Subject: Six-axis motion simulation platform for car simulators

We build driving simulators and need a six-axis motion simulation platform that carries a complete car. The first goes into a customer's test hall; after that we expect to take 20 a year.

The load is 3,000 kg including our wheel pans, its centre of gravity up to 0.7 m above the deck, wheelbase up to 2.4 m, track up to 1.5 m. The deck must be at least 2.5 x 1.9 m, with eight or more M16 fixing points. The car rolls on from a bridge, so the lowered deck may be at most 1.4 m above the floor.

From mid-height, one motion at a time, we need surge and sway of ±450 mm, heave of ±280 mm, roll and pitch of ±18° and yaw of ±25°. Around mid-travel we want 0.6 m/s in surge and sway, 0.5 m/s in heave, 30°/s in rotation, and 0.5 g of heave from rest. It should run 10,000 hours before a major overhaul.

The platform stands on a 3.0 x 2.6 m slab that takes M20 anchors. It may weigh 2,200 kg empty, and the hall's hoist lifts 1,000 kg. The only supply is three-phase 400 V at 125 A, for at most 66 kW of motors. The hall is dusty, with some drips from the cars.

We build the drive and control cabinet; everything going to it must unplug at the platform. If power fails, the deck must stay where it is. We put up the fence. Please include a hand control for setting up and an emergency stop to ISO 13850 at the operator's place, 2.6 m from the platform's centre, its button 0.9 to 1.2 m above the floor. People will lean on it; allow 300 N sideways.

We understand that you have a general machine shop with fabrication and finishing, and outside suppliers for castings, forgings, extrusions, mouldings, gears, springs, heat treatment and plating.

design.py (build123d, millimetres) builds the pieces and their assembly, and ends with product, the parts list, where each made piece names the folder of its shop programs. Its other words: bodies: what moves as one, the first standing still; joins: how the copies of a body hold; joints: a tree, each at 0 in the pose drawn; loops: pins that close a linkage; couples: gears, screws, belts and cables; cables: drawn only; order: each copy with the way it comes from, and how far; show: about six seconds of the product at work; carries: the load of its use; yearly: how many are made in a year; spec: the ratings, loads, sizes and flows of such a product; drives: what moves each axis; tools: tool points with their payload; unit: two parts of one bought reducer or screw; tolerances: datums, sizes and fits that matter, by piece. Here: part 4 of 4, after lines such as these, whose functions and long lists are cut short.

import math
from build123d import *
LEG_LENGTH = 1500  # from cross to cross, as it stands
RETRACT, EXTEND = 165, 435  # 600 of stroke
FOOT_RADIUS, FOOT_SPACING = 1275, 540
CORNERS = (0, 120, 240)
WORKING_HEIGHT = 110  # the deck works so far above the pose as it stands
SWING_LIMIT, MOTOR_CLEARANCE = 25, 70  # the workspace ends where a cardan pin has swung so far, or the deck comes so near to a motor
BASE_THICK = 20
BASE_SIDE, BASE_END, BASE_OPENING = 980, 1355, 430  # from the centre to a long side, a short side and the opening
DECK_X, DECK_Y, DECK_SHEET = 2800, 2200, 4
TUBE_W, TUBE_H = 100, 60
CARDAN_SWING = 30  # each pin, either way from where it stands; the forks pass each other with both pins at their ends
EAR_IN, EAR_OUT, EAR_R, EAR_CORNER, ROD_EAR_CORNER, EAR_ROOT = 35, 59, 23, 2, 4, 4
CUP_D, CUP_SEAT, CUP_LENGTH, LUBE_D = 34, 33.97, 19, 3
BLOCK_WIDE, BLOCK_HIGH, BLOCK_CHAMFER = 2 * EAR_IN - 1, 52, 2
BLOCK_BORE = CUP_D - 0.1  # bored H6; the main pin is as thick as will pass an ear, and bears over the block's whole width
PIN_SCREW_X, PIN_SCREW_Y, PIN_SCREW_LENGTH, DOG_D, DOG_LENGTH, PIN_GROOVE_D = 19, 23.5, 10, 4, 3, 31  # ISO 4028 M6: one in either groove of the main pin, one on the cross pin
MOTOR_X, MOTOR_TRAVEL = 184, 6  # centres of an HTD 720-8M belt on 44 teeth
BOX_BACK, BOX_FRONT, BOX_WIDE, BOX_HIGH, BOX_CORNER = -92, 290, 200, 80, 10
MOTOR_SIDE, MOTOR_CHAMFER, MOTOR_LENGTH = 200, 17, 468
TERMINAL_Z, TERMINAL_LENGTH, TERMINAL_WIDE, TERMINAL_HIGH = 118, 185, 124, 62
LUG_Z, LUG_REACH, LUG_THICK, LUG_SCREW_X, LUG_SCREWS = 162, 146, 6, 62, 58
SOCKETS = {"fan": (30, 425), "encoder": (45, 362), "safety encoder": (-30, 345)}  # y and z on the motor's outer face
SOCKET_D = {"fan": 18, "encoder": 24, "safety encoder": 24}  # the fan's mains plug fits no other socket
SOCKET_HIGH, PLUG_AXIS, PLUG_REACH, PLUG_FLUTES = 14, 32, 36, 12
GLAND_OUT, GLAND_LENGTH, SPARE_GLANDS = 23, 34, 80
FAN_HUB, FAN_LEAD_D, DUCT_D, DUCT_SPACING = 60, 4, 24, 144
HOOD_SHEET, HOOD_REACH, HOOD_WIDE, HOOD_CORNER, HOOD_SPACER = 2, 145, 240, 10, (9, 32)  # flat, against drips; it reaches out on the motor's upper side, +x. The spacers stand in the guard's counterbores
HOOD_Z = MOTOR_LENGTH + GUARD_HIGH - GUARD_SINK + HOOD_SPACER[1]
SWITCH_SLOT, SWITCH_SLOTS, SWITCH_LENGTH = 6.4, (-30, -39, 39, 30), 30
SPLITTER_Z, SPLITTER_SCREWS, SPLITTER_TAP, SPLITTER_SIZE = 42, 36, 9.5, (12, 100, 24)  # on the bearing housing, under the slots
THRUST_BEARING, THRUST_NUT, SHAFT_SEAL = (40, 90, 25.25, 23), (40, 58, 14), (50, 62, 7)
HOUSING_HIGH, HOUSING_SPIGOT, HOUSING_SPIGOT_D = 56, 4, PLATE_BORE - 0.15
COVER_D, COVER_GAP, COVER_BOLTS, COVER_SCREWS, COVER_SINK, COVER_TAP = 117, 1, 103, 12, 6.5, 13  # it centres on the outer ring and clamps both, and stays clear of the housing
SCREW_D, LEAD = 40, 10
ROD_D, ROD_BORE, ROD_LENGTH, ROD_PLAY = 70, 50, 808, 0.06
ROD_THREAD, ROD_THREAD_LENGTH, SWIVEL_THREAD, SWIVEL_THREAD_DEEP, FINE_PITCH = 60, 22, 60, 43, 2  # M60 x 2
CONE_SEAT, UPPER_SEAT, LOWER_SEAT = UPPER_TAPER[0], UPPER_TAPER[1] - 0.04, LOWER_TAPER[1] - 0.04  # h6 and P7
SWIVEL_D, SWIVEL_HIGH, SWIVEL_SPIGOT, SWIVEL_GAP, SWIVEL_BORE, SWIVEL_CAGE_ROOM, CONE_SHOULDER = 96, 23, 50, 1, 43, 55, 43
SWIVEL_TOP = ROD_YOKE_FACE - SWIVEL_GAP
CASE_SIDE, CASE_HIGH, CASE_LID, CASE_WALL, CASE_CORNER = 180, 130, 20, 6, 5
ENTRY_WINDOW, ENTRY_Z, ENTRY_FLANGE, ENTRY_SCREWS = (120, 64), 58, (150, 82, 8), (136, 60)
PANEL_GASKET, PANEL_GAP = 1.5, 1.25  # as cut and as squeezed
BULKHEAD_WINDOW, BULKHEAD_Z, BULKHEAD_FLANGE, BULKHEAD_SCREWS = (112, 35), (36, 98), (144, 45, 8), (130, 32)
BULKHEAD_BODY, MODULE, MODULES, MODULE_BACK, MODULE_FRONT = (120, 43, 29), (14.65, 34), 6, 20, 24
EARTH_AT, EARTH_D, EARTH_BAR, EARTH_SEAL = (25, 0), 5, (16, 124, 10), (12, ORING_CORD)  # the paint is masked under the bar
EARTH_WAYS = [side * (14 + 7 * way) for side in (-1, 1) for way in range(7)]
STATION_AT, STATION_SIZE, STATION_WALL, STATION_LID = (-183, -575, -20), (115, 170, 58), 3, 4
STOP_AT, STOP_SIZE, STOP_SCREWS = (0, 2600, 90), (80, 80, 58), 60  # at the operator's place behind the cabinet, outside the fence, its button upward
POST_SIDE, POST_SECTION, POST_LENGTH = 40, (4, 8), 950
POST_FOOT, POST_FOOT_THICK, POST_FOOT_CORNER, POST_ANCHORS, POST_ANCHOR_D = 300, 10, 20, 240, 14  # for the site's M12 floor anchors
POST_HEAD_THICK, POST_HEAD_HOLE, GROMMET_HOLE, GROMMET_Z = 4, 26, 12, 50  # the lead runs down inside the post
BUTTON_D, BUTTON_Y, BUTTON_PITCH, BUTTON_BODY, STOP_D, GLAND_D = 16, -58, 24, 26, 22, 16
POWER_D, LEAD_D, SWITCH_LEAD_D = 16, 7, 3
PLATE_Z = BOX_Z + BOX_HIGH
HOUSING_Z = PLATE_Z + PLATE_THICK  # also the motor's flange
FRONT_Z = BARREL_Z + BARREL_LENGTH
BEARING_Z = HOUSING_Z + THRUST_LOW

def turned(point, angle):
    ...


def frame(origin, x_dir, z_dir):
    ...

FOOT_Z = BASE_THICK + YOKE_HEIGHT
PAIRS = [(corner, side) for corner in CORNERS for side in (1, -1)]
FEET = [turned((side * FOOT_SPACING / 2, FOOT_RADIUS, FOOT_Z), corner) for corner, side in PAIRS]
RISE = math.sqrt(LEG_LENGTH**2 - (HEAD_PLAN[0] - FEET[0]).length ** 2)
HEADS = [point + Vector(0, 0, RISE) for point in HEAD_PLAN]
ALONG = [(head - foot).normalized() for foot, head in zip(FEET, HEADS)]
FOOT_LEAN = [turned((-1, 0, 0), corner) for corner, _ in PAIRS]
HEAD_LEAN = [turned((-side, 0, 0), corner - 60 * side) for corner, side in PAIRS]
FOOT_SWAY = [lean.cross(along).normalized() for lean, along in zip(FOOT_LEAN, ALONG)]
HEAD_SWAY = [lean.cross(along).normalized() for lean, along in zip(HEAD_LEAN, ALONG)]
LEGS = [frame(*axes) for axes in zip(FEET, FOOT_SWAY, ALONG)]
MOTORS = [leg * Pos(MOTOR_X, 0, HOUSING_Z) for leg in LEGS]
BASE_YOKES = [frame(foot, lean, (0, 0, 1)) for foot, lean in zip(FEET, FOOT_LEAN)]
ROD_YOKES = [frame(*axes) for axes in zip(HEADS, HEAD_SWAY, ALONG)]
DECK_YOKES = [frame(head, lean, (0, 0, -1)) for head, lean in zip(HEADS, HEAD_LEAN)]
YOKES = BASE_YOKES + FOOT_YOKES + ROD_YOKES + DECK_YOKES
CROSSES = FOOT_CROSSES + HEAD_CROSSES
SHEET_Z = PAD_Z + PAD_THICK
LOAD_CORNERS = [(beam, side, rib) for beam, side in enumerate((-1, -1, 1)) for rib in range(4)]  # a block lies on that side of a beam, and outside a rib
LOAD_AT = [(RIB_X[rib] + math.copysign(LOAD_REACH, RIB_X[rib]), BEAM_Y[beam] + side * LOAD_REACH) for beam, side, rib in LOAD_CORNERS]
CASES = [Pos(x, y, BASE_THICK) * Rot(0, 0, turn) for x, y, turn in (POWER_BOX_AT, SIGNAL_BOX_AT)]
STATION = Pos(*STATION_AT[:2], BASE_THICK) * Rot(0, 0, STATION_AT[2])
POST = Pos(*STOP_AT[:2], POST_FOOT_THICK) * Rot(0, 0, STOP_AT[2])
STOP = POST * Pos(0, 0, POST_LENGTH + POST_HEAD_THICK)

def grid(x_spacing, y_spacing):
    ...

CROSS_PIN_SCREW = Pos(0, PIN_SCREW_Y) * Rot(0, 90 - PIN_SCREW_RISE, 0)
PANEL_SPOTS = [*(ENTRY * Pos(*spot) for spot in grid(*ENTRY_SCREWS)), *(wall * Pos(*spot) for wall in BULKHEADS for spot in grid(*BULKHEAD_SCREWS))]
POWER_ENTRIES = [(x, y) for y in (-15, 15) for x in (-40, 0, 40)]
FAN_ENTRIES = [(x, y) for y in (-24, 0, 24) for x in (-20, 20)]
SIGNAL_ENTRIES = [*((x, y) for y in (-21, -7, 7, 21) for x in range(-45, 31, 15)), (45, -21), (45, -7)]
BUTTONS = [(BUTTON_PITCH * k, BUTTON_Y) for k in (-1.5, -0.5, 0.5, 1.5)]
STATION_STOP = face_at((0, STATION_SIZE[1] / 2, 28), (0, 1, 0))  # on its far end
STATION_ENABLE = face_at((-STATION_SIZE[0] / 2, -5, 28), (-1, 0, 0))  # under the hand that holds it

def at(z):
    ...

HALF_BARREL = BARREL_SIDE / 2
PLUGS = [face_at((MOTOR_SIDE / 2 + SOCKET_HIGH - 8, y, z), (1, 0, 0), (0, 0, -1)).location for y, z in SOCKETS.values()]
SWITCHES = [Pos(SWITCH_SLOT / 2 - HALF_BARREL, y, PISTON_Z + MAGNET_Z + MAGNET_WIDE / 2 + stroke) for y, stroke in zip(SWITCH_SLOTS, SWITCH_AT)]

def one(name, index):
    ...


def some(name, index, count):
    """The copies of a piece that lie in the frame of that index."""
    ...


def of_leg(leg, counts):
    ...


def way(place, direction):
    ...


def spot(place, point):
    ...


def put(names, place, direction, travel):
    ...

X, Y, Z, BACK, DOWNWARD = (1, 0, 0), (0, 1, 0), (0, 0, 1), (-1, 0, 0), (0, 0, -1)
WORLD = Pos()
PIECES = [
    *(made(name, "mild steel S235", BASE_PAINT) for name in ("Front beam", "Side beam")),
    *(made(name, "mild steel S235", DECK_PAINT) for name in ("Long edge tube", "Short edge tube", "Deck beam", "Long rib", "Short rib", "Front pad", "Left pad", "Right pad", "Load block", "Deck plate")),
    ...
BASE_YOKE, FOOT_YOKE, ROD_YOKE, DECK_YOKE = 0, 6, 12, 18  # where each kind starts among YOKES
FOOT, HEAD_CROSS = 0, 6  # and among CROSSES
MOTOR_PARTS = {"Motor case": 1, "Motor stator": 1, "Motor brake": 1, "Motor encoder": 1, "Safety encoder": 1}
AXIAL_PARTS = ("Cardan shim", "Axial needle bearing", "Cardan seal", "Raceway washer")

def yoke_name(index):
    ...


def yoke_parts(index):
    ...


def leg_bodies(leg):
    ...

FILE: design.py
def leg_joints(leg):
    n, foot, head, along = leg + 1, list(FEET[leg]), list(HEADS[leg]), list(ALONG[leg])
    hinge = lambda name, on, moves, point, axis: {"name": f"{name} {n}", "type": "hinge", "on": on, "moves": f"{moves} {n}", "at": point, "axis": list(axis)}
    cardan = lambda *words: {**hinge(*words), "range": [-CARDAN_SWING, CARDAN_SWING]}
    return [
        cardan("foot lean", "base", "foot cross", foot, FOOT_LEAN[leg]),
        cardan("foot sway", f"foot cross {n}", "cylinder", foot, FOOT_SWAY[leg]),
        {"name": f"leg {n}", "type": "slide", "on": f"cylinder {n}", "moves": f"ram {n}", "at": spot(LEGS[leg], (0, 0, FRONT_Z)), "axis": along, "range": [-RETRACT, EXTEND]},
        hinge("screw", f"cylinder {n}", "screw", spot(LEGS[leg], (0, 0, BEARING_Z)), along),
        hinge("motor", f"cylinder {n}", "rotor", list(MOTORS[leg].position), along),
        hinge("swivel", f"ram {n}", "rod yoke", spot(ROD_YOKES[leg], (0, 0, SWIVEL_TOP)), along),
        cardan("head sway", f"rod yoke {n}", "head cross", head, HEAD_SWAY[leg]),
    ]


def leg_joins(leg):
    mine = lambda name: one(name, leg)
    lower, upper = some("Buffer", leg, 2)
    return [
        *([cup, yoke_name(kind + leg), "press"] for kind in (BASE_YOKE, FOOT_YOKE, ROD_YOKE, DECK_YOKE) for cup in some("Needle cup", kind + leg, 2)),
        *([dowel, mine("Belt box"), "press"] for dowel in some("Dowel", leg, 2)),
        *([plug, mine("Motor case"), "clamp"] for plug in map(mine, ("Fan plug", "Motor plug", "Encoder plug"))),  # its coupling nut screws on the socket
        *([clip, mine("Barrel"), "clamp"] for clip in some("Stroke switch", leg, 4) + some("Slot cover", leg, 2)),
        *([mine(race), mine("Swivel housing"), "press"] for race in ("Upper race", "Lower race")),
        [mine("Rod bush"), mine("Front cap"), "press"], [mine("Wiper"), mine("Front cap"), "press"],
        *([seal, mine(seat), "press"] for seal, seat in zip(some("Shaft seal", leg, 2), ("Bearing cover", "Bearing housing"))), [mine("Swivel cap"), mine("Swivel housing"), "press"],
        [lower, mine("Bearing housing"), "glue"], [upper, mine("Front cap"), "glue"],
    ]


def close_ear(index, ear):
    """Cup, cap and nipple of one ear of a yoke: ear 0 lies toward its +x."""
    outward = (X, BACK)[ear]
    return [put(some(name, index, 2)[ear], YOKES[index], outward, travel) for name, travel in (("Needle cup", 26), ("Bearing cap", 10), ("Cardan grease nipple", 8))]


def hang_block(yoke, cross):
    """The cross block goes between the ears of the leg's yoke, on its main pin. Grease keeps the shims and axial bearings in their seats."""
    block, second_yoke = CROSSES[cross], (BASE_YOKES + DECK_YOKES)[cross]
    return [
        put(one("Cross block", cross), YOKES[yoke], Z, 75), put(one("Main pin", cross), block, X, 115), put(one("Pin screw, thread lock", 2 * cross), block, Z, 14), *close_ear(yoke, 0), *close_ear(yoke, 1),
        *(put(ring, second_yoke, outward, 6) for name in AXIAL_PARTS for ring, outward in zip(some(name, cross, 2), (X, BACK)))]


def pin_block(yoke, cross):
    """The cross pin goes in through the open ear of the second yoke, and is locked."""
    return [put(one("Cross pin", cross), YOKES[yoke], X, 115), put(one("Pin screw, thread lock", 2 * cross + 1), CROSSES[cross] * CROSS_PIN_SCREW, Z, 55), *close_ear(yoke, 0)]


def leg_steps(leg):
    n, place = leg + 1, LEGS[leg]
    mine = lambda name, count=1: some(name, leg, count)
    step = lambda names, direction, travel: put(names, place, direction, travel)
    group = lambda name, steps: {"group": f"{name} {n}", "steps": steps}
    lower_buffer, upper_buffer = mine("Buffer", 2)
    lower_seal, upper_seal = mine("Cap seal", 2)
    cover_seal, housing_seal = mine("Shaft seal", 2)
    return [
        group("ram", [
            {"put": mine("Ball screw") + mine("Ball nut")},
            step(mine("Piston"), DOWNWARD, 520), step(mine("Rod flange"), Z, 515), step(mine("Nut screw", 8), DOWNWARD, 95), step(mine("Nut grease nipple"), Y, 20),
            {"put": mine("Wear band", 2) + mine("Magnet band"), "in_place": "wound"},
            *(step(names, (0, side, 0), 20) for k, side in enumerate((1, -1)) for names in (one("Guide key", 2 * leg + k), some("Key screw", 2 * leg + k, 2))),
            step(mine("Tip guide"), Z, 25), step(mine("Tip washer"), Z, 5), step(mine("Tip screw, thread lock"), Z, 24),
            step(mine("Rod"), Z, 525)]),
        group("cap", [
            {"put": mine("Front cap")},
            step(mine("Rod seal"), DOWNWARD, 36), step(mine("Rod bush"), DOWNWARD, 28), step(mine("Wiper"), Z, 10),
            step(upper_buffer, DOWNWARD, 15), step(upper_seal, DOWNWARD, 20)]),
        group("box", [
            {"put": mine("Belt box")},
            step(mine("Dowel", 2), Z, 16), step(mine("Window cover"), (0, -1, 0), 5), step(mine("Window screw", 2), (0, -1, 0), 12),
            step(yoke_name(FOOT_YOKE + leg), DOWNWARD, 10), step(some("Yoke screw", FOOT_YOKE + leg, 4), DOWNWARD, 32), *hang_block(FOOT_YOKE + leg, FOOT + leg)]),
        group("swivel", [
            {"put": mine("Swivel housing")},
            step(mine("Lower cone") + mine("Lower race"), DOWNWARD, 50), step(mine("Cone spacer"), Z, 32), step(mine("Upper cone") + mine("Upper race"), Z, 24), step(mine("Swivel seal"), Z, 6),
            step(mine("Rod yoke"), Z, 72), step(mine("Swivel lock nut"), DOWNWARD, 30), step(mine("Swivel cap"), DOWNWARD, 10), step(mine("Lock ring"), DOWNWARD, 56)]),
        group("cover", [{"put": mine("Bearing cover")}, step(cover_seal, Z, 16)]),
        group("head", [{"put": mine("Deck yoke")}, *close_ear(DECK_YOKE + leg, 1)]),
        group("leg", [
            {"put": mine("Bearing housing")},
            step(housing_seal, DOWNWARD, 60), step(mine("Cylinder grease nipple"), BACK, 8), step(lower_buffer, Z, 5), step(lower_seal, Z, 40), step(f"@ram {n}", Z, 165),
            *(step([inner, outer], DOWNWARD, 120) for inner, outer in zip(mine("Thrust inner ring", 2)[::-1], mine("Thrust outer ring", 2)[::-1])),
            step(mine("Seal sleeve"), DOWNWARD, 70), step(f"@cover {n}", DOWNWARD, 70), step(mine("Cover screw", COVER_SCREWS), DOWNWARD, 30), step(mine("Thrust lock nut"), DOWNWARD, 55),
            step(mine("Barrel"), Z, 1170), step(mine("Tie rod", 4), Z, 875), step(f"@cap {n}", Z, 360), step(mine("Tie nut", 4), Z, 16),
            *(step(plug, (0, side, 0), 12) for plug, side in zip(mine("Grease plug", 2), (1, -1))),
            step(mine("Breather"), X, 8),
            step(mine("Tension nut"), X, 5), step(mine("Tension screw"), X, 27),
            step(mine("Motor plate"), DOWNWARD, 75), step(mine("Housing screw", 4), DOWNWARD, 42), step(mine("Motor bolt", 4), DOWNWARD, 62),
            step(of_leg(leg, {**MOTOR_PARTS, "Motor rotor": 1}), Z, 75), step(mine("Motor fan") + mine("Fan guard"), Z, 55), step(mine("Hood spacer", 4), Z, 10), step(mine("Fan hood"), Z, 10), step(mine("Guard screw", 4), Z, 55),
            *({"put": nuts, "path": [way(place, (0, 0, 22)), way(place, (0, 36 * side, 0))]} for nuts, side in ((mine("Motor nut", 4)[:2], 1), (mine("Motor nut", 4)[2:], -1))),
            step(mine("Fan plug") + mine("Motor plug") + mine("Encoder plug"), X, 20),
            step(mine("Pulley collar"), DOWNWARD, 75), step(mine("Motor key") + mine("Screw key"), X, 7),
            step(mine("Motor pulley") + mine("Screw pulley"), DOWNWARD, 66), step(mine("Belt"), DOWNWARD, 55),
            step(mine("End flange") + mine("Motor washer"), DOWNWARD, 10), step(mine("Pulley screw, thread lock", 2), DOWNWARD, 32),
            step(f"@box {n}", DOWNWARD, 62), step(mine("Box screw", 6), DOWNWARD, 98),
            step(mine("Stroke switch", 4), BACK, 8), step(mine("Slot cover", 2), BACK, 4), step(mine("Switch splitter"), BACK, 5), step(mine("Splitter screw", 2), BACK, 22),
            step(f"@swivel {n}", Z, 45), *hang_block(ROD_YOKE + leg, HEAD_CROSS + leg), put(f"@head {n}", WORLD, Z, 90),
            *pin_block(DECK_YOKE + leg, HEAD_CROSS + leg)]),
        put(yoke_name(BASE_YOKE + leg), WORLD, Z, 10), put(some("Yoke screw", BASE_YOKE + leg, 4), WORLD, Z, 32), *close_ear(BASE_YOKE + leg, 1),
        put(f"@leg {n}", WORLD, Z, 90), *pin_block(BASE_YOKE + leg, FOOT + leg),
    ]


BEAMS = ["Front beam-1", "Side beam-1", "Side beam-2"]
RAILS = ["Long edge tube-1", *some("Deck beam", 0, 3), "Long edge tube-2"]  # the tubes along x, from the front
SIDES = some("Short edge tube", 0, 2)
RIBS = [*(some("Long rib", bay, 4) for bay in range(3)), some("Short rib", 0, 4)]
PADS = {"Front pad-1": (0, 1), "Left pad-1": (2, 0), "Right pad-1": (2, 2)}  # bay, and the rib to its left
BLOCKS = some("Load block", 0, len(LOAD_AT))
PLATES = some("Deck plate", 0, 2)

# MAG welds: butt seams in the base, fillets round the tubes, pads and blocks, stitches under the deck plates
# The base's seams are ground to a double V before welding, and drawn square
WELDS = [
    *zip(BEAMS, BEAMS[1:] + BEAMS[:1]),
    *((rail, side) for rail in RAILS for side in SIDES),
    *((rib, rail) for bay, ribs in enumerate(RIBS) for rib in ribs for rail in RAILS[bay:bay + 2]),
    *((pad, tube) for pad, (bay, rib) in PADS.items() for tube in RAILS[bay:bay + 2] + RIBS[bay][rib:rib + 2]),
    *((block, tube) for block, (beam, side, rib) in zip(BLOCKS, LOAD_CORNERS) for tube in (RIBS[beam + (side > 0)][rib], RAILS[beam + 1])),
    *((plate, tube) for plate, side in zip(PLATES, SIDES) for tube in (*RAILS, side)),
    ("Stop post-1", "Post foot-1"), ("Post head-1", "Stop post-1"),
]

DECK_STEPS = [
    {"put": RAILS[:1]}, put(SIDES, WORLD, Z, 70), *(put(rail, WORLD, Z, 70) for rail in RAILS[1:]),
    *(put(ribs, WORLD, Z, 70) for ribs in RIBS), put(list(PADS), WORLD, Z, 30), put(BLOCKS, WORLD, Z, 45), *(put(plate, WORLD, Z, 10) for plate in PLATES),
]


def case_steps(index, kind, sockets):
    case, screws, mine = CASES[index], some("Panel screw", index, len(PANEL_SPOTS)), lambda name, count=1: some(name, index, count)
    return [
        {"group": f"{kind} box", "steps": [{"put": mine("Connector box")}, put(mine("Earth seal"), case, DOWNWARD, 5)]},
        put(f"@{kind} box", case, Z, 10), put(mine("Chassis screw", 2), case, Z, 22),
        put(mine("Earth bar"), case, Z, 130), put(mine("Earth screw"), case, Z, 32),
        put(mine("Entry gasket"), case, (0, -1, 0), 5), put(f"{kind} entry plate-1", case, (0, -1, 0), 10), put(screws[:4], case, (0, -1, 0), 18),
        put(mine("Socket gasket", 2), case, Y, 5), put(sockets, case, Y, 25), put(screws[4:], case, Y, 40),
        {"group": f"{kind} lid", "steps": [{"put": mine("Connector lid")}, put(mine("Lid gasket"), case, DOWNWARD, 5)]},
        put(f"@{kind} lid", case, Z, 10), put(mine("Connector lid screw", 4), case, Z, 32),
    ]


STATION_STEPS = [
    {"group": "lid", "steps": [{"put": ["Station lid-1"]}, put(some("Push button", 0, 4), STATION, Z, 32), put(some("Button nut", 0, 4), STATION, DOWNWARD, 28)]},
    {"put": ["Station box-1"]}, put("Station gland-1", STATION, BACK, 10),
    put("Emergency stop button-2", STATION, Y, 32), put("Stop button nut-2", STATION, (0, -1, 0), 28), put("Enabling switch-1", STATION, BACK, 32), put("Button nut-5", STATION, X, 28),
    put("@lid", STATION, Z, 30), put(some("Lid screw", 0, 4), STATION, Z, 12),
]
STOP_STEPS = [
    {"group": "stop lid", "steps": [{"put": ["Stop box lid-1"]}, put("Emergency stop button-1", STOP, Z, 32), put("Stop button nut-1", STOP, DOWNWARD, 28)]},
    {"group": "stop box", "steps": [{"put": ["Stop box-1"]}, put("Station gland-2", STOP, DOWNWARD, 10)]},
    {"put": ["Post foot-1"]}, put("Stop post-1", POST, Z, 10), put("Post head-1", POST, Z, 10), put("Post grommet-1", POST, BACK, 10),
    put("@stop box", STOP, Z, 30), put(some("Stop box screw", 0, 2), STOP, Z, 12), put("@stop lid", STOP, Z, 30), put(some("Lid screw", 1, 4), STOP, Z, 12),
]

# The corners of a motor's fan hood and of the room that its plugs take
MOTOR_CORNERS = [
    *((MOTOR_X + x, side * HOOD_WIDE / 2, HOUSING_Z + HOOD_Z + HOOD_SHEET) for x in (HOOD_REACH, -MOTOR_SIDE / 2) for side in (1, -1)),
    *((MOTOR_X + MOTOR_SIDE / 2 + SOCKET_HIGH + PLUG_AXIS, side * (SOCKETS["fan"][0] + PLUG_REACH), HOUSING_Z + SOCKETS["fan"][1] + SOCKET_D["fan"]) for side in (1, -1))]


def pin_angles(along, pin):
    """Lean and sway of a leg in the yoke that holds that level pin."""
    return math.degrees(math.atan2(along.dot(pin.cross(Vector(Z))), along.Z)), math.degrees(math.asin(along.dot(pin)))


def strokes(surge=0, sway=0, heave=0, roll=0, pitch=0, yaw=0):
    """What the six legs do for a pose of the deck, which turns about the middle of the head crosses. A pose outside the workspace is refused."""
    middle, tilt, out = at(FOOT_Z + RISE), Rot(roll, pitch, yaw), {}
    pose = Pos(surge, sway, heave) * middle * tilt * middle.inverse()
    for leg in range(6):
        reach = Vector(spot(pose, HEADS[leg])) - FEET[leg]
        along, stroke = reach.normalized(), reach.length - LEG_LENGTH
        cardans = (along, FOOT_LEAN[leg]), (Vector(way(tilt.inverse(), along)), HEAD_LEAN[leg])
        swing = max(abs(now - rest) for line, pin in cardans for now, rest in zip(pin_angles(line, pin), pin_angles(ALONG[leg], pin)))
        under_deck = pose.inverse() * frame(FEET[leg], FOOT_LEAN[leg].cross(along), along)
        clearance = SHEET_Z - TUBE_H - max(spot(under_deck, corner)[2] for corner in MOTOR_CORNERS)
        if not -RETRACT <= stroke <= EXTEND or swing > SWING_LIMIT or clearance < MOTOR_CLEARANCE:
            raise ValueError(f"leg {leg + 1} leaves the workspace: stroke {stroke:.0f}, swing {swing:.0f}, clearance {clearance:.0f}")
        out[f"leg {leg + 1}"] = round(stroke)
    return out


# Each leg: 70 N m x 2 pi x 0.85 / 10 mm = 37 kN rated, up to 1500 rpm; 3000 rpm x 10 mm = 500 mm/s. From about 1900 rpm the drive weakens the motor's field.
# The drive lets 150 N m of the motor's 175 reach the screw in push, which is 80 kN, and 130 N m in pull, 69 kN. The brake's 150 N m hold 94 kN without help from friction.
# At that peak the belt pulls 2.7 kN. The static ratings along the leg are: screw 130 kN (it buckles at 250), its bearings 200,
# a yoke's two needle cups 92, the swivel 100 in push and 73 in pull.
# With 3 t at 0.7 m above the deck a leg bears 7 kN as it stands, and from 8 kN of pull to 20 kN of push over the workspace.
# Up to 12 kN of that runs along a head's cross pin, on an axial needle bearing of 58 kN static rating.
# At a mean 12 kN and 300 rpm the screw (Ca about 75 kN), which wears first, lasts some 13,000 h, its bearings over 100,000 h.
# A leg that runs away at 500 mm/s (0.033 kg m2, 1.6 kJ; 60 ms until the brake bites, while the load speeds it up) stops inward in 51 mm under 7 kN, 58 under 17 kN and 61 under 20 kN,
# and outward in 42 mm against 7 kN, 52 with 8 kN of pull. Its speed trips the brake at the slow-down switch, 121 mm before the inner buffer and 97 before the outer.
# The cut-off switch is the second trip, and leaves 79 and 55 mm with the buffer's squeeze. A buffer alone takes 80 J; a leg at 100 mm/s has 65.
# One axis at a time, from WORKING_HEIGHT, the workspace is: surge +-540, sway -550 to 615, heave -315 to 390, roll -25 to 21, pitch +-21, yaw +-29.
# Not every set of strokes is a pose. A safety controller reads an encoder of its own on each motor, and drops all brakes, in jogging too, if that differs by 2 mm from the drive's,
# if a leg strays 10 mm from its path, or if the pose leaves the workspace. Within 6 degrees of SWING_LIMIT and 80 mm of MOTOR_CLEARANCE it allows a leg 100 mm/s,
# so the deck halts with its pins inside CARDAN_SWING and 20 mm clear of the motors. No singular pose lies in the workspace.
# The machine works inside a fence, whose gate is in the stop circuit.
RATED, PEAK, SPEED, PAYLOAD = 37000, 80000, 500, 3000


# ---------------------------------------------------------------- cables
# Routes over the base, leg by leg. A stop is (x, y), or (x, y, radius, turns) where the cable lies in coils to its left.
POWER_ROUTES = [
    [(215, 1010), (130, 890), (40, 990)],
    [(-215, 1010), (-130, 890), (-40, 990)],
    [(-940, -170), (-680, 150, 125, 2), (-470, 560), (-200, 900)],
    [(-850, -620), (-600, -640, -125, 3), (-390, -710, 110, 1), (-290, -620), (-350, -490), (-640, -470), (-830, -330), (-720, -10), (-430, 400, 130, 1), (-110, 860)],
    [(830, -560), (790, -430, -90, 1), (740, -150), (520, 230), (270, 640), (90, 860)],
    [(990, -200), (750, 0, -120, 3), (540, 400), (300, 720), (120, 900)],
]
FAN_ROUTES = [
    [(150, 1020), (90, 950), (25, 1020)],
    [(-330, 1020), (-170, 840), (-22, 980)],
    [(-880, -200), (-650, 130), (-420, 530), (-150, 860)],
    [(-810, -640), (-815, -330), (-600, 40), (-360, 450), (-70, 860)],
    [(810, -570), (760, -330), (700, -120), (480, 230), (240, 640), (60, 860)],
    [(970, -210), (770, 60), (510, 400), (280, 690), (100, 880)],
]
SIGNAL_ROUTES = [
    [(135, 1010), (130, 860), (190, 780)],
    [(-290, 1010), (-90, 900), (130, 770)],
    [(-900, -220), (-620, 120), (-380, 500), (-130, 850), (20, 860), (150, 760)],
    [(-790, -660), (-800, -330), (-540, 70), (-300, 470), (-90, 810), (40, 825), (160, 740)],
    [(850, -560), (880, -330), (860, -20, 110, 1), (620, 330), (330, 600), (270, 720)],
    [(1010, -190), (900, 150, 120, 1), (700, 440, 100, 1), (400, 610), (300, 720)],
]
STATION_ROUTE = [(-370, -470), (-430, -600), (-300, -760), (100, -700), (380, -640, 95, 3), (620, -500), (760, -300), (620, 100), (420, 480), (315, 720)]
STOP_EDGE_X, STOP_ROUTE = 170, [(560, 620), (380, 660), (335, 750)]  # where the stop's lead climbs the right beam, from its middle
SIGNAL_ROWS = (2, 3, 1, 0)  # in the entry plate, for encoder, safety encoder, switches and brake


def course(body, place, *stops):
    """Stops (point, heading) in the coordinates of a place."""
    return [[body, spot(place, point), list(Vector(*way(place, heading)).normalized())] for point, heading in stops]


def on_base(route, diameter, shift, start, end):
    """A cable that lies on the base between two points, beside its route by shift."""
    level = BASE_THICK + diameter / 2 + 0.5
    spots = [Vector(*stop[:2], level) for stop in (start, *route, end)]
    stops = []
    for before, here, after, stop in zip(spots, spots[1:], spots[2:], route):
        heading = ((here - before).normalized() + (after - here).normalized()).normalized()
        left = turned(heading, 90)
        here += left * shift
        stops.append((here, heading))
        radius, turns = stop[2:] or (0, 0)
        for quarter in range(1, 4 * turns + 1):
            angle = math.copysign(90 * quarter, radius)
            stops.append((here + (left - turned(left, angle)) * radius + (heading * 0.5 + Vector(0, 0, 0.15)) * diameter * quarter, turned(heading, angle)))
    return course("base", WORLD, *stops)


CONTACTS_Y = CASE_SIDE / 2 + PANEL_GAP - MODULE_BACK


def into_box(case, entry):
    """Through the entry plate, which grips the cable, to the back of the lower or the upper socket. Its cores are drawn as one"""
    x, y = entry
    socket = BULKHEAD_Z[(y, x) > (0, 0)]
    return course("base", case, ((x, -CASE_SIDE / 2 - 40, ENTRY_Z + y), Y), ((x, -CASE_SIDE / 2 + 10, ENTRY_Z + y), Y), ((0.8 * x, CONTACTS_Y, socket + y / 2), Y))


def cable(diameter, finish, start, route, shift, case, entry):
    end = into_box(case, entry)
    return {"d": diameter, "finish": finish, "through": start + on_base(route, diameter, shift, start[-1][1], end[0][1]) + end}


def leg_cables(leg):
    body, place, (corner, side) = f"cylinder {leg + 1}", LEGS[leg], PAIRS[leg]
    foot = Rot(0, 0, corner)
    gland_x = MOTOR_X + MOTOR_SIDE / 2 + GLAND_OUT
    # the power cable hangs in a loop outside the base and comes back past the foot joint
    power = course(body, place, ((gland_x, 0, HOUSING_Z + TERMINAL_Z), DOWNWARD), ((gland_x, 0, PLATE_Z), DOWNWARD)) + course(
        "base", foot, ((side * 235, 1520, 95), (-side * 0.3, -0.45, -1)), ((side * 170, 1350, 36), (-side * 0.2, -1, -0.1)), ((side * 165, 1190, BASE_THICK + POWER_D / 2 + 0.5), (0, -1, 0)))
    out = [cable(POWER_D, "#f07a28 rubber", power, POWER_ROUTES[leg], 0, CASES[0], POWER_ENTRIES[(2, 0, 3, 4, 1, 5)[leg]])]
    fan_y, fan_z = SOCKETS["fan"]
    out.append({"d": FAN_LEAD_D, "finish": "black rubber", "through": course(
        body, MOTORS[leg], ((MOTOR_SIDE / 2 + SOCKET_HIGH, fan_y, fan_z), BACK), ((MOTOR_SIDE / 2 - 25, fan_y, fan_z), BACK), ((FAN_HUB / 2, 0, fan_z), BACK))})
    # fan, both encoders, stroke switches and brake: down the motor's side, then in a bow to the base
    skin = BOX_WIDE / 2 + LUG_THICK + LEAD_D
    leads = [course(body, place * Pos(MOTOR_X, 0, HOUSING_Z) * plug, ((0, PLUG_REACH - 14, PLUG_AXIS - 4), Y), ((0, PLUG_REACH + 4, PLUG_AXIS - 4), Y))
             + course(body, place, ((MOTOR_X + 75, skin + 8 * k, HOUSING_Z + z - 70), (-0.6, 0, -1)), ((70 + 45 * k, skin + 8, PLATE_Z), (-0.5, 0, -1)))
             for k, (plug, (_, z)) in enumerate(zip(PLUGS, SOCKETS.values()))]
    splitter_x, splitter_z = -HALF_BARREL - SPLITTER_SIZE[0] / 2, HOUSING_Z + SPLITTER_Z
    leads.append(course(body, place, ((splitter_x, SPLITTER_SIZE[1] / 2, splitter_z), Y), ((splitter_x, 75, splitter_z), Y), ((splitter_x + 20, skin + 8, PLATE_Z), (0.3, 0, -1))))
    leads.append(course(body, place, *(((gland_x, SPARE_GLANDS / 2, HOUSING_Z + TERMINAL_Z - below), DOWNWARD) for below in (0, 26)),
                        ((gland_x - 10, 95, HOUSING_Z + 40), (-0.5, 0.8, -0.5)), ((MOTOR_X + 20, skin + 16, PLATE_Z - 20), (-1, 0, -0.9))))
    lane, drift = (FOOT_SPACING / 2 - 135, 10) if side > 0 else (-FOOT_SPACING / 2 - 110, 60)  # the outer lane turns in, clear of the floor anchor's nut
    for k, lead in enumerate(leads):
        landing = course("base", foot, ((lane - 8 * k, 1205, 45), (0.1, -0.6, -1)), ((lane + drift - 8 * k, 1120, BASE_THICK + LEAD_D / 2 + 0.5), (0.2, -1, 0)))
        if k == 0:  # the fan's mains lead goes to the power box
            out.append(cable(LEAD_D, "black rubber", lead + landing, FAN_ROUTES[leg], 0, CASES[0], FAN_ENTRIES[(1, 0, 2, 4, 3, 5)[leg]]))
        else:
            out.append(cable(LEAD_D, "black rubber", lead + landing, SIGNAL_ROUTES[leg], 8 * (k - 2), CASES[1], SIGNAL_ENTRIES[6 * SIGNAL_ROWS[k - 1] + leg]))
    # each stroke switch's lead runs down its slot to the splitter
    for switch in SWITCHES:
        x, y, z = switch.position
        out.append({"d": SWITCH_LEAD_D, "finish": "black rubber", "through": course(
            body, place, ((x, y, z - SWITCH_LENGTH / 2), DOWNWARD), ((x, y, splitter_z + 70), DOWNWARD), ((splitter_x, y, splitter_z + 30), DOWNWARD), ((splitter_x, y, splitter_z + SPLITTER_SIZE[2] / 2), DOWNWARD))})
    return out


def earth_wires(case):
    """From the earth bar to the frame of each socket."""
    (x, y), z, frame_x = EARTH_AT, CASE_WALL + EARTH_BAR[2] / 2, BULKHEAD_WINDOW[0] / 2 - 6
    return [{"d": EARTH_D, "finish": "#9ab82a plastic", "through": course(
        "base", case, ((x, y + along, z), X), ((x + EARTH_BAR[0] / 2 + 2, y + along, z), X), ((frame_x + 12, y + along + 35, (z + socket) / 2), (0, 1, socket / 100)), ((frame_x, CONTACTS_Y, socket), Y), ((frame_x, CASE_SIDE / 2 + PANEL_GAP, socket), Y))}
        for along, socket in zip(EARTH_WAYS[::6], BULKHEAD_Z)]


def station_cables():
    """The station's lead, and two wires from its end to each contact."""
    inside = (-STATION_SIZE[0] / 2 + 20, 40, 20)
    lead = course("base", STATION, (inside, BACK), ((-STATION_SIZE[0] / 2 - 35, 40, 20), BACK))
    wires = [{"d": 1.6, "finish": "black rubber", "through": course("base", STATION, (inside, X), ((x + pole, y / 2 + 10, 12), (0, -1, 0)), ((x + pole, y, STATION_SIZE[2] - BUTTON_BODY), Z))} for x, y in BUTTONS for pole in (-3, 3)]
    wires += [{"d": 1.6, "finish": "black rubber", "through": course("base", STATION, (inside, X)) + course("base", STATION * switch.location, ((*pole, -STATION_LID - BUTTON_BODY - 6), Z), ((*pole, -STATION_LID - BUTTON_BODY), Z))}
              for switch in (STATION_STOP, STATION_ENABLE) for pole in grid(8, 6)]
    return [cable(LEAD_D, "black rubber", lead, STATION_ROUTE, 0, CASES[1], SIGNAL_ENTRIES[-2]), *wires]


def stop_cables():
    """The stop's lead, down its post, over the floor and up the base's edge, and two wires to each of its two contacts."""
    inside, floor = (0, 0, 12), LEAD_D / 2 + 0.5
    lead = course("base", STOP, (inside, DOWNWARD), ((0, 0, -40), DOWNWARD)) + course(
        "base", POST, ((11, 0, GROMMET_Z + 29), DOWNWARD), ((2 - POST_SIDE / 2, 0, GROMMET_Z), BACK), ((-POST_SIDE, 0, GROMMET_Z), BACK), ((-POST_FOOT, 0, floor - POST_FOOT_THICK), BACK)) + course(
        "base", Rot(0, 0, CORNERS[1]), ((BASE_SIDE + 400, -BASE_SIDE - 300, floor), (-1, 0.2, 0)), ((BASE_SIDE, -BASE_SIDE - 130, floor), (-1, 0.2, 0)), ((STOP_EDGE_X + 180, -BASE_SIDE - 80, floor), BACK), ((STOP_EDGE_X, -BASE_SIDE - 10, BASE_THICK + floor), (-0.4, 1, 0)))
    wires = [{"d": 1.6, "finish": "black rubber", "through": course("base", STOP, (inside, Z), ((x, y, STOP_SIZE[2] - BUTTON_BODY), Z))} for x, y in grid(8, 6)]
    return [cable(LEAD_D, "black rubber", lead, STOP_ROUTE, 0, CASES[1], SIGNAL_ENTRIES[-1]), *wires]


product = {
    "name": "Six-axis motion simulation platform",
    "yearly": 20,
    "pieces": {name: words for piece in PIECES for name, words in piece.items()},
    "bodies": {
        "base": BEAMS,
        **{name: parts for leg in range(6) for name, parts in leg_bodies(leg).items()},
        "deck": [*RAILS, *SIDES, *(rib for ribs in RIBS for rib in ribs), *PADS, *BLOCKS, *PLATES, *(part for leg in range(6) for part in yoke_parts(DECK_YOKE + leg)), *some("Deck screw", 0, 24)],
    },
    "joins": [
        *([*pair, "weld"] for pair in WELDS), *(join for leg in range(6) for join in leg_joins(leg)),
        ["Station box-1", "Front beam-1", "rests"],
    ],
    "joints": [*(joint for leg in range(6) for joint in leg_joints(leg)), {"name": "head lean 1", "type": "hinge", "on": "head cross 1", "moves": "deck", "at": list(HEADS[0]), "axis": list(HEAD_LEAN[0]), "range": [-CARDAN_SWING, CARDAN_SWING]}],
    "loops": [{"between": [f"head cross {leg + 1}", "deck"], "at": spot(DECK_YOKES[leg], (ear * (EAR_IN + CUP_LENGTH / 2), 0, 0)), "axis": list(HEAD_LEAN[leg])} for leg in range(1, 6) for ear in (1, -1)],
    "couples": [couple for leg in range(6) for couple in (
        {"follows": f"screw {leg + 1}", "drive": f"leg {leg + 1}", "ratio": -360 / LEAD, "between": [one("Ball screw", leg), one("Ball nut", leg)], "unit": True},
        {"follows": f"motor {leg + 1}", "drive": f"screw {leg + 1}", "between": [one("Motor pulley", leg), one("Screw pulley", leg)], "belt": one("Belt", leg)})],

    "drives": [{"joint": f"leg {leg + 1}", "by": [one("Motor case", leg), one("Motor rotor", leg)], "rated": RATED, "peak": PEAK, "speed": SPEED, "brake": True} for leg in range(6)],
    "carries": [{"on": PLATES, "newtons": round(9.81 * PAYLOAD)}],
    "tools": [{"on": "Deck plate-1", "at": [0, 0, SHEET_Z + DECK_SHEET], "payload_kg": PAYLOAD}],
    # The cabinet stands apart and plugs into four sockets of six modules. Each power socket serves three legs: 9 of its 10 poles of 70 A for the motors, 6 of 16 A for the fans.
    # The encoder socket has a module for each leg; the signal socket takes brakes (12), switches (36), station (13) and stop (4) on 65 of its 72 poles. The rails:
    #   400 V three-phase, 125 A breaker: six 11 kW drives with field weakening and braking resistors, 23 A rated and 58 A for 3 s each, on 70 A contacts; orange cable 4 x 4 mm2, screened, with earth, to each terminal box
    #   earth: 10 mm2 from each socket's frame to its box's earth bar, which a screw of its own bonds to the base; the earth cores of motors and fans end on that bar; each leg through the bare face under its motor's flange
    #   screens: gripped all round in the entry plates, and led on by box and socket housing
    #   24 V, 20 A: six brakes of 2.3 A, each on its drive's brake output in series with the safety controller's; lead 2 x 1 mm2 to the small gland of the terminal box
    #   5 V, 0.2 A from each drive: its absolute encoder, with battery wires; screened lead 6 x 0.25 mm2 to the green plug
    #   5 V, 1 A from the safety controller: the six safety encoders; screened lead 6 x 0.25 mm2 to the olive plug beside the green one
    #   230 V, 6 A: six fans of 0.25 A on the fan contactor; lead 3 x 0.75 mm2 with earth to the fan plug
    #   24 V, 2 A: twelve slow-down and twelve cut-off switches to the safety controller; lead 6 x 0.34 mm2 to each splitter
    #   24 V, 1 A: the station, a jog pendant that is stowed on the base and worked from outside the deck's reach: four buttons to the controller's inputs,
    #     both channels of its stop button and of its enabling switch to the safety controller; lead 14 x 0.14 mm2
    #   24 V, 1 A: both channels of the stop button on the post, in series with the cabinet's own and the gate, to the safety controller, which drops the contactors and the brakes; lead 4 x 0.5 mm2
    "cables": [*(lead for leg in range(6) for lead in leg_cables(leg)), *station_cables(), *stop_cables(), *(wire for case in CASES for wire in earth_wires(case))],
    # Props hold the legs at their lean until the deck is screwed on; the welds are made as the frames go together, before drilling and paint
    "order": [
        {"put": BEAMS[:1]}, *(put(beam, WORLD, Z, 25) for beam in BEAMS[1:]),
        *case_steps(0, "Power", some("Power socket", 0, 2)), *case_steps(1, "Signal", ["Signal socket-1", "Encoder socket-1"]),
        *(step for leg in range(6) for step in leg_steps(leg)),
        {"group": "deck", "steps": DECK_STEPS}, put("@deck", WORLD, Z, 100), put(some("Deck screw", 0, 24), WORLD, Z, 42),
        {"group": "station", "steps": STATION_STEPS}, put("@station", WORLD, Z, 50),
        {"group": "stop", "steps": STOP_STEPS}, put("@stop", WORLD, Z, 50),
    ],
    "show": [{"move": strokes(**{"heave": WORKING_HEIGHT, **pose}), "seconds": seconds} for pose, seconds in (
        ({"heave": -150}, 0.7), ({"heave": 290}, 1.2), ({"roll": 15}, 1.0), ({"pitch": -15}, 0.9), ({"yaw": 20}, 0.9), ({"surge": 250}, 0.8), ({"sway": -250}, 0.8), ({"heave": 0}, 0.8))],
    "tolerances": {
        "Bearing housing": {"general": "ISO 2768-mK", "datums": [[0, HALF_BARREL - 4, 0], [HOUSING_SPIGOT_D / 2, 0, -2]], "features": [{"at": [THRUST_BEARING[1] / 2, 0, HOUSING_HIGH / 2], "size": "H7", "ra": 0.8}]},
        "Swivel housing": {"general": "ISO 2768-mK", "datums": [[SWIVEL_D / 2 - 5, 0, 0], [LOWER_SEAT / 2, 0, -15]], "features": [
            {"at": [UPPER_SEAT / 2, 0, SWIVEL_HIGH - 8], "size": "JS7", "ra": 0.8}, {"at": [LOWER_SEAT / 2, 0, -15], "size": "JS7", "ra": 0.8}]},
        "Rod yoke": {"general": "ISO 2768-mK", "datums": [[CONE_SHOULDER / 2 - 4, 0, SWIVEL_TOP], [CONE_SEAT / 2, 0, SWIVEL_TOP - 8]], "features": [{"at": [CONE_SEAT / 2, 0, SWIVEL_TOP - 8], "size": "h6", "ra": 0.8}]},
        "Cross block": {"general": "ISO 2768-mK", "datums": [[0, 0, -BLOCK_HIGH / 2], [-PIN_SCREW_X, 0, BLOCK_BORE / 2]], "features": [{"at": [-PIN_SCREW_X, 0, BLOCK_BORE / 2], "size": "H6", "ra": 0.8}]},
        "Rod": {"general": "ISO 2768-mK", "datums": [[ROD_D / 2 - 3, 0, ROD_THREAD_LENGTH], [(ROD_D - ROD_PLAY) / 2, 0, ROD_LENGTH / 2]], "features": [{"at": [(ROD_D - ROD_PLAY) / 2, 0, ROD_LENGTH / 2], "size": "js7", "ra": 0.4}]},
    },
    "spec": {"grams": 1850000, "volts": 400, "watts": 66000},
}
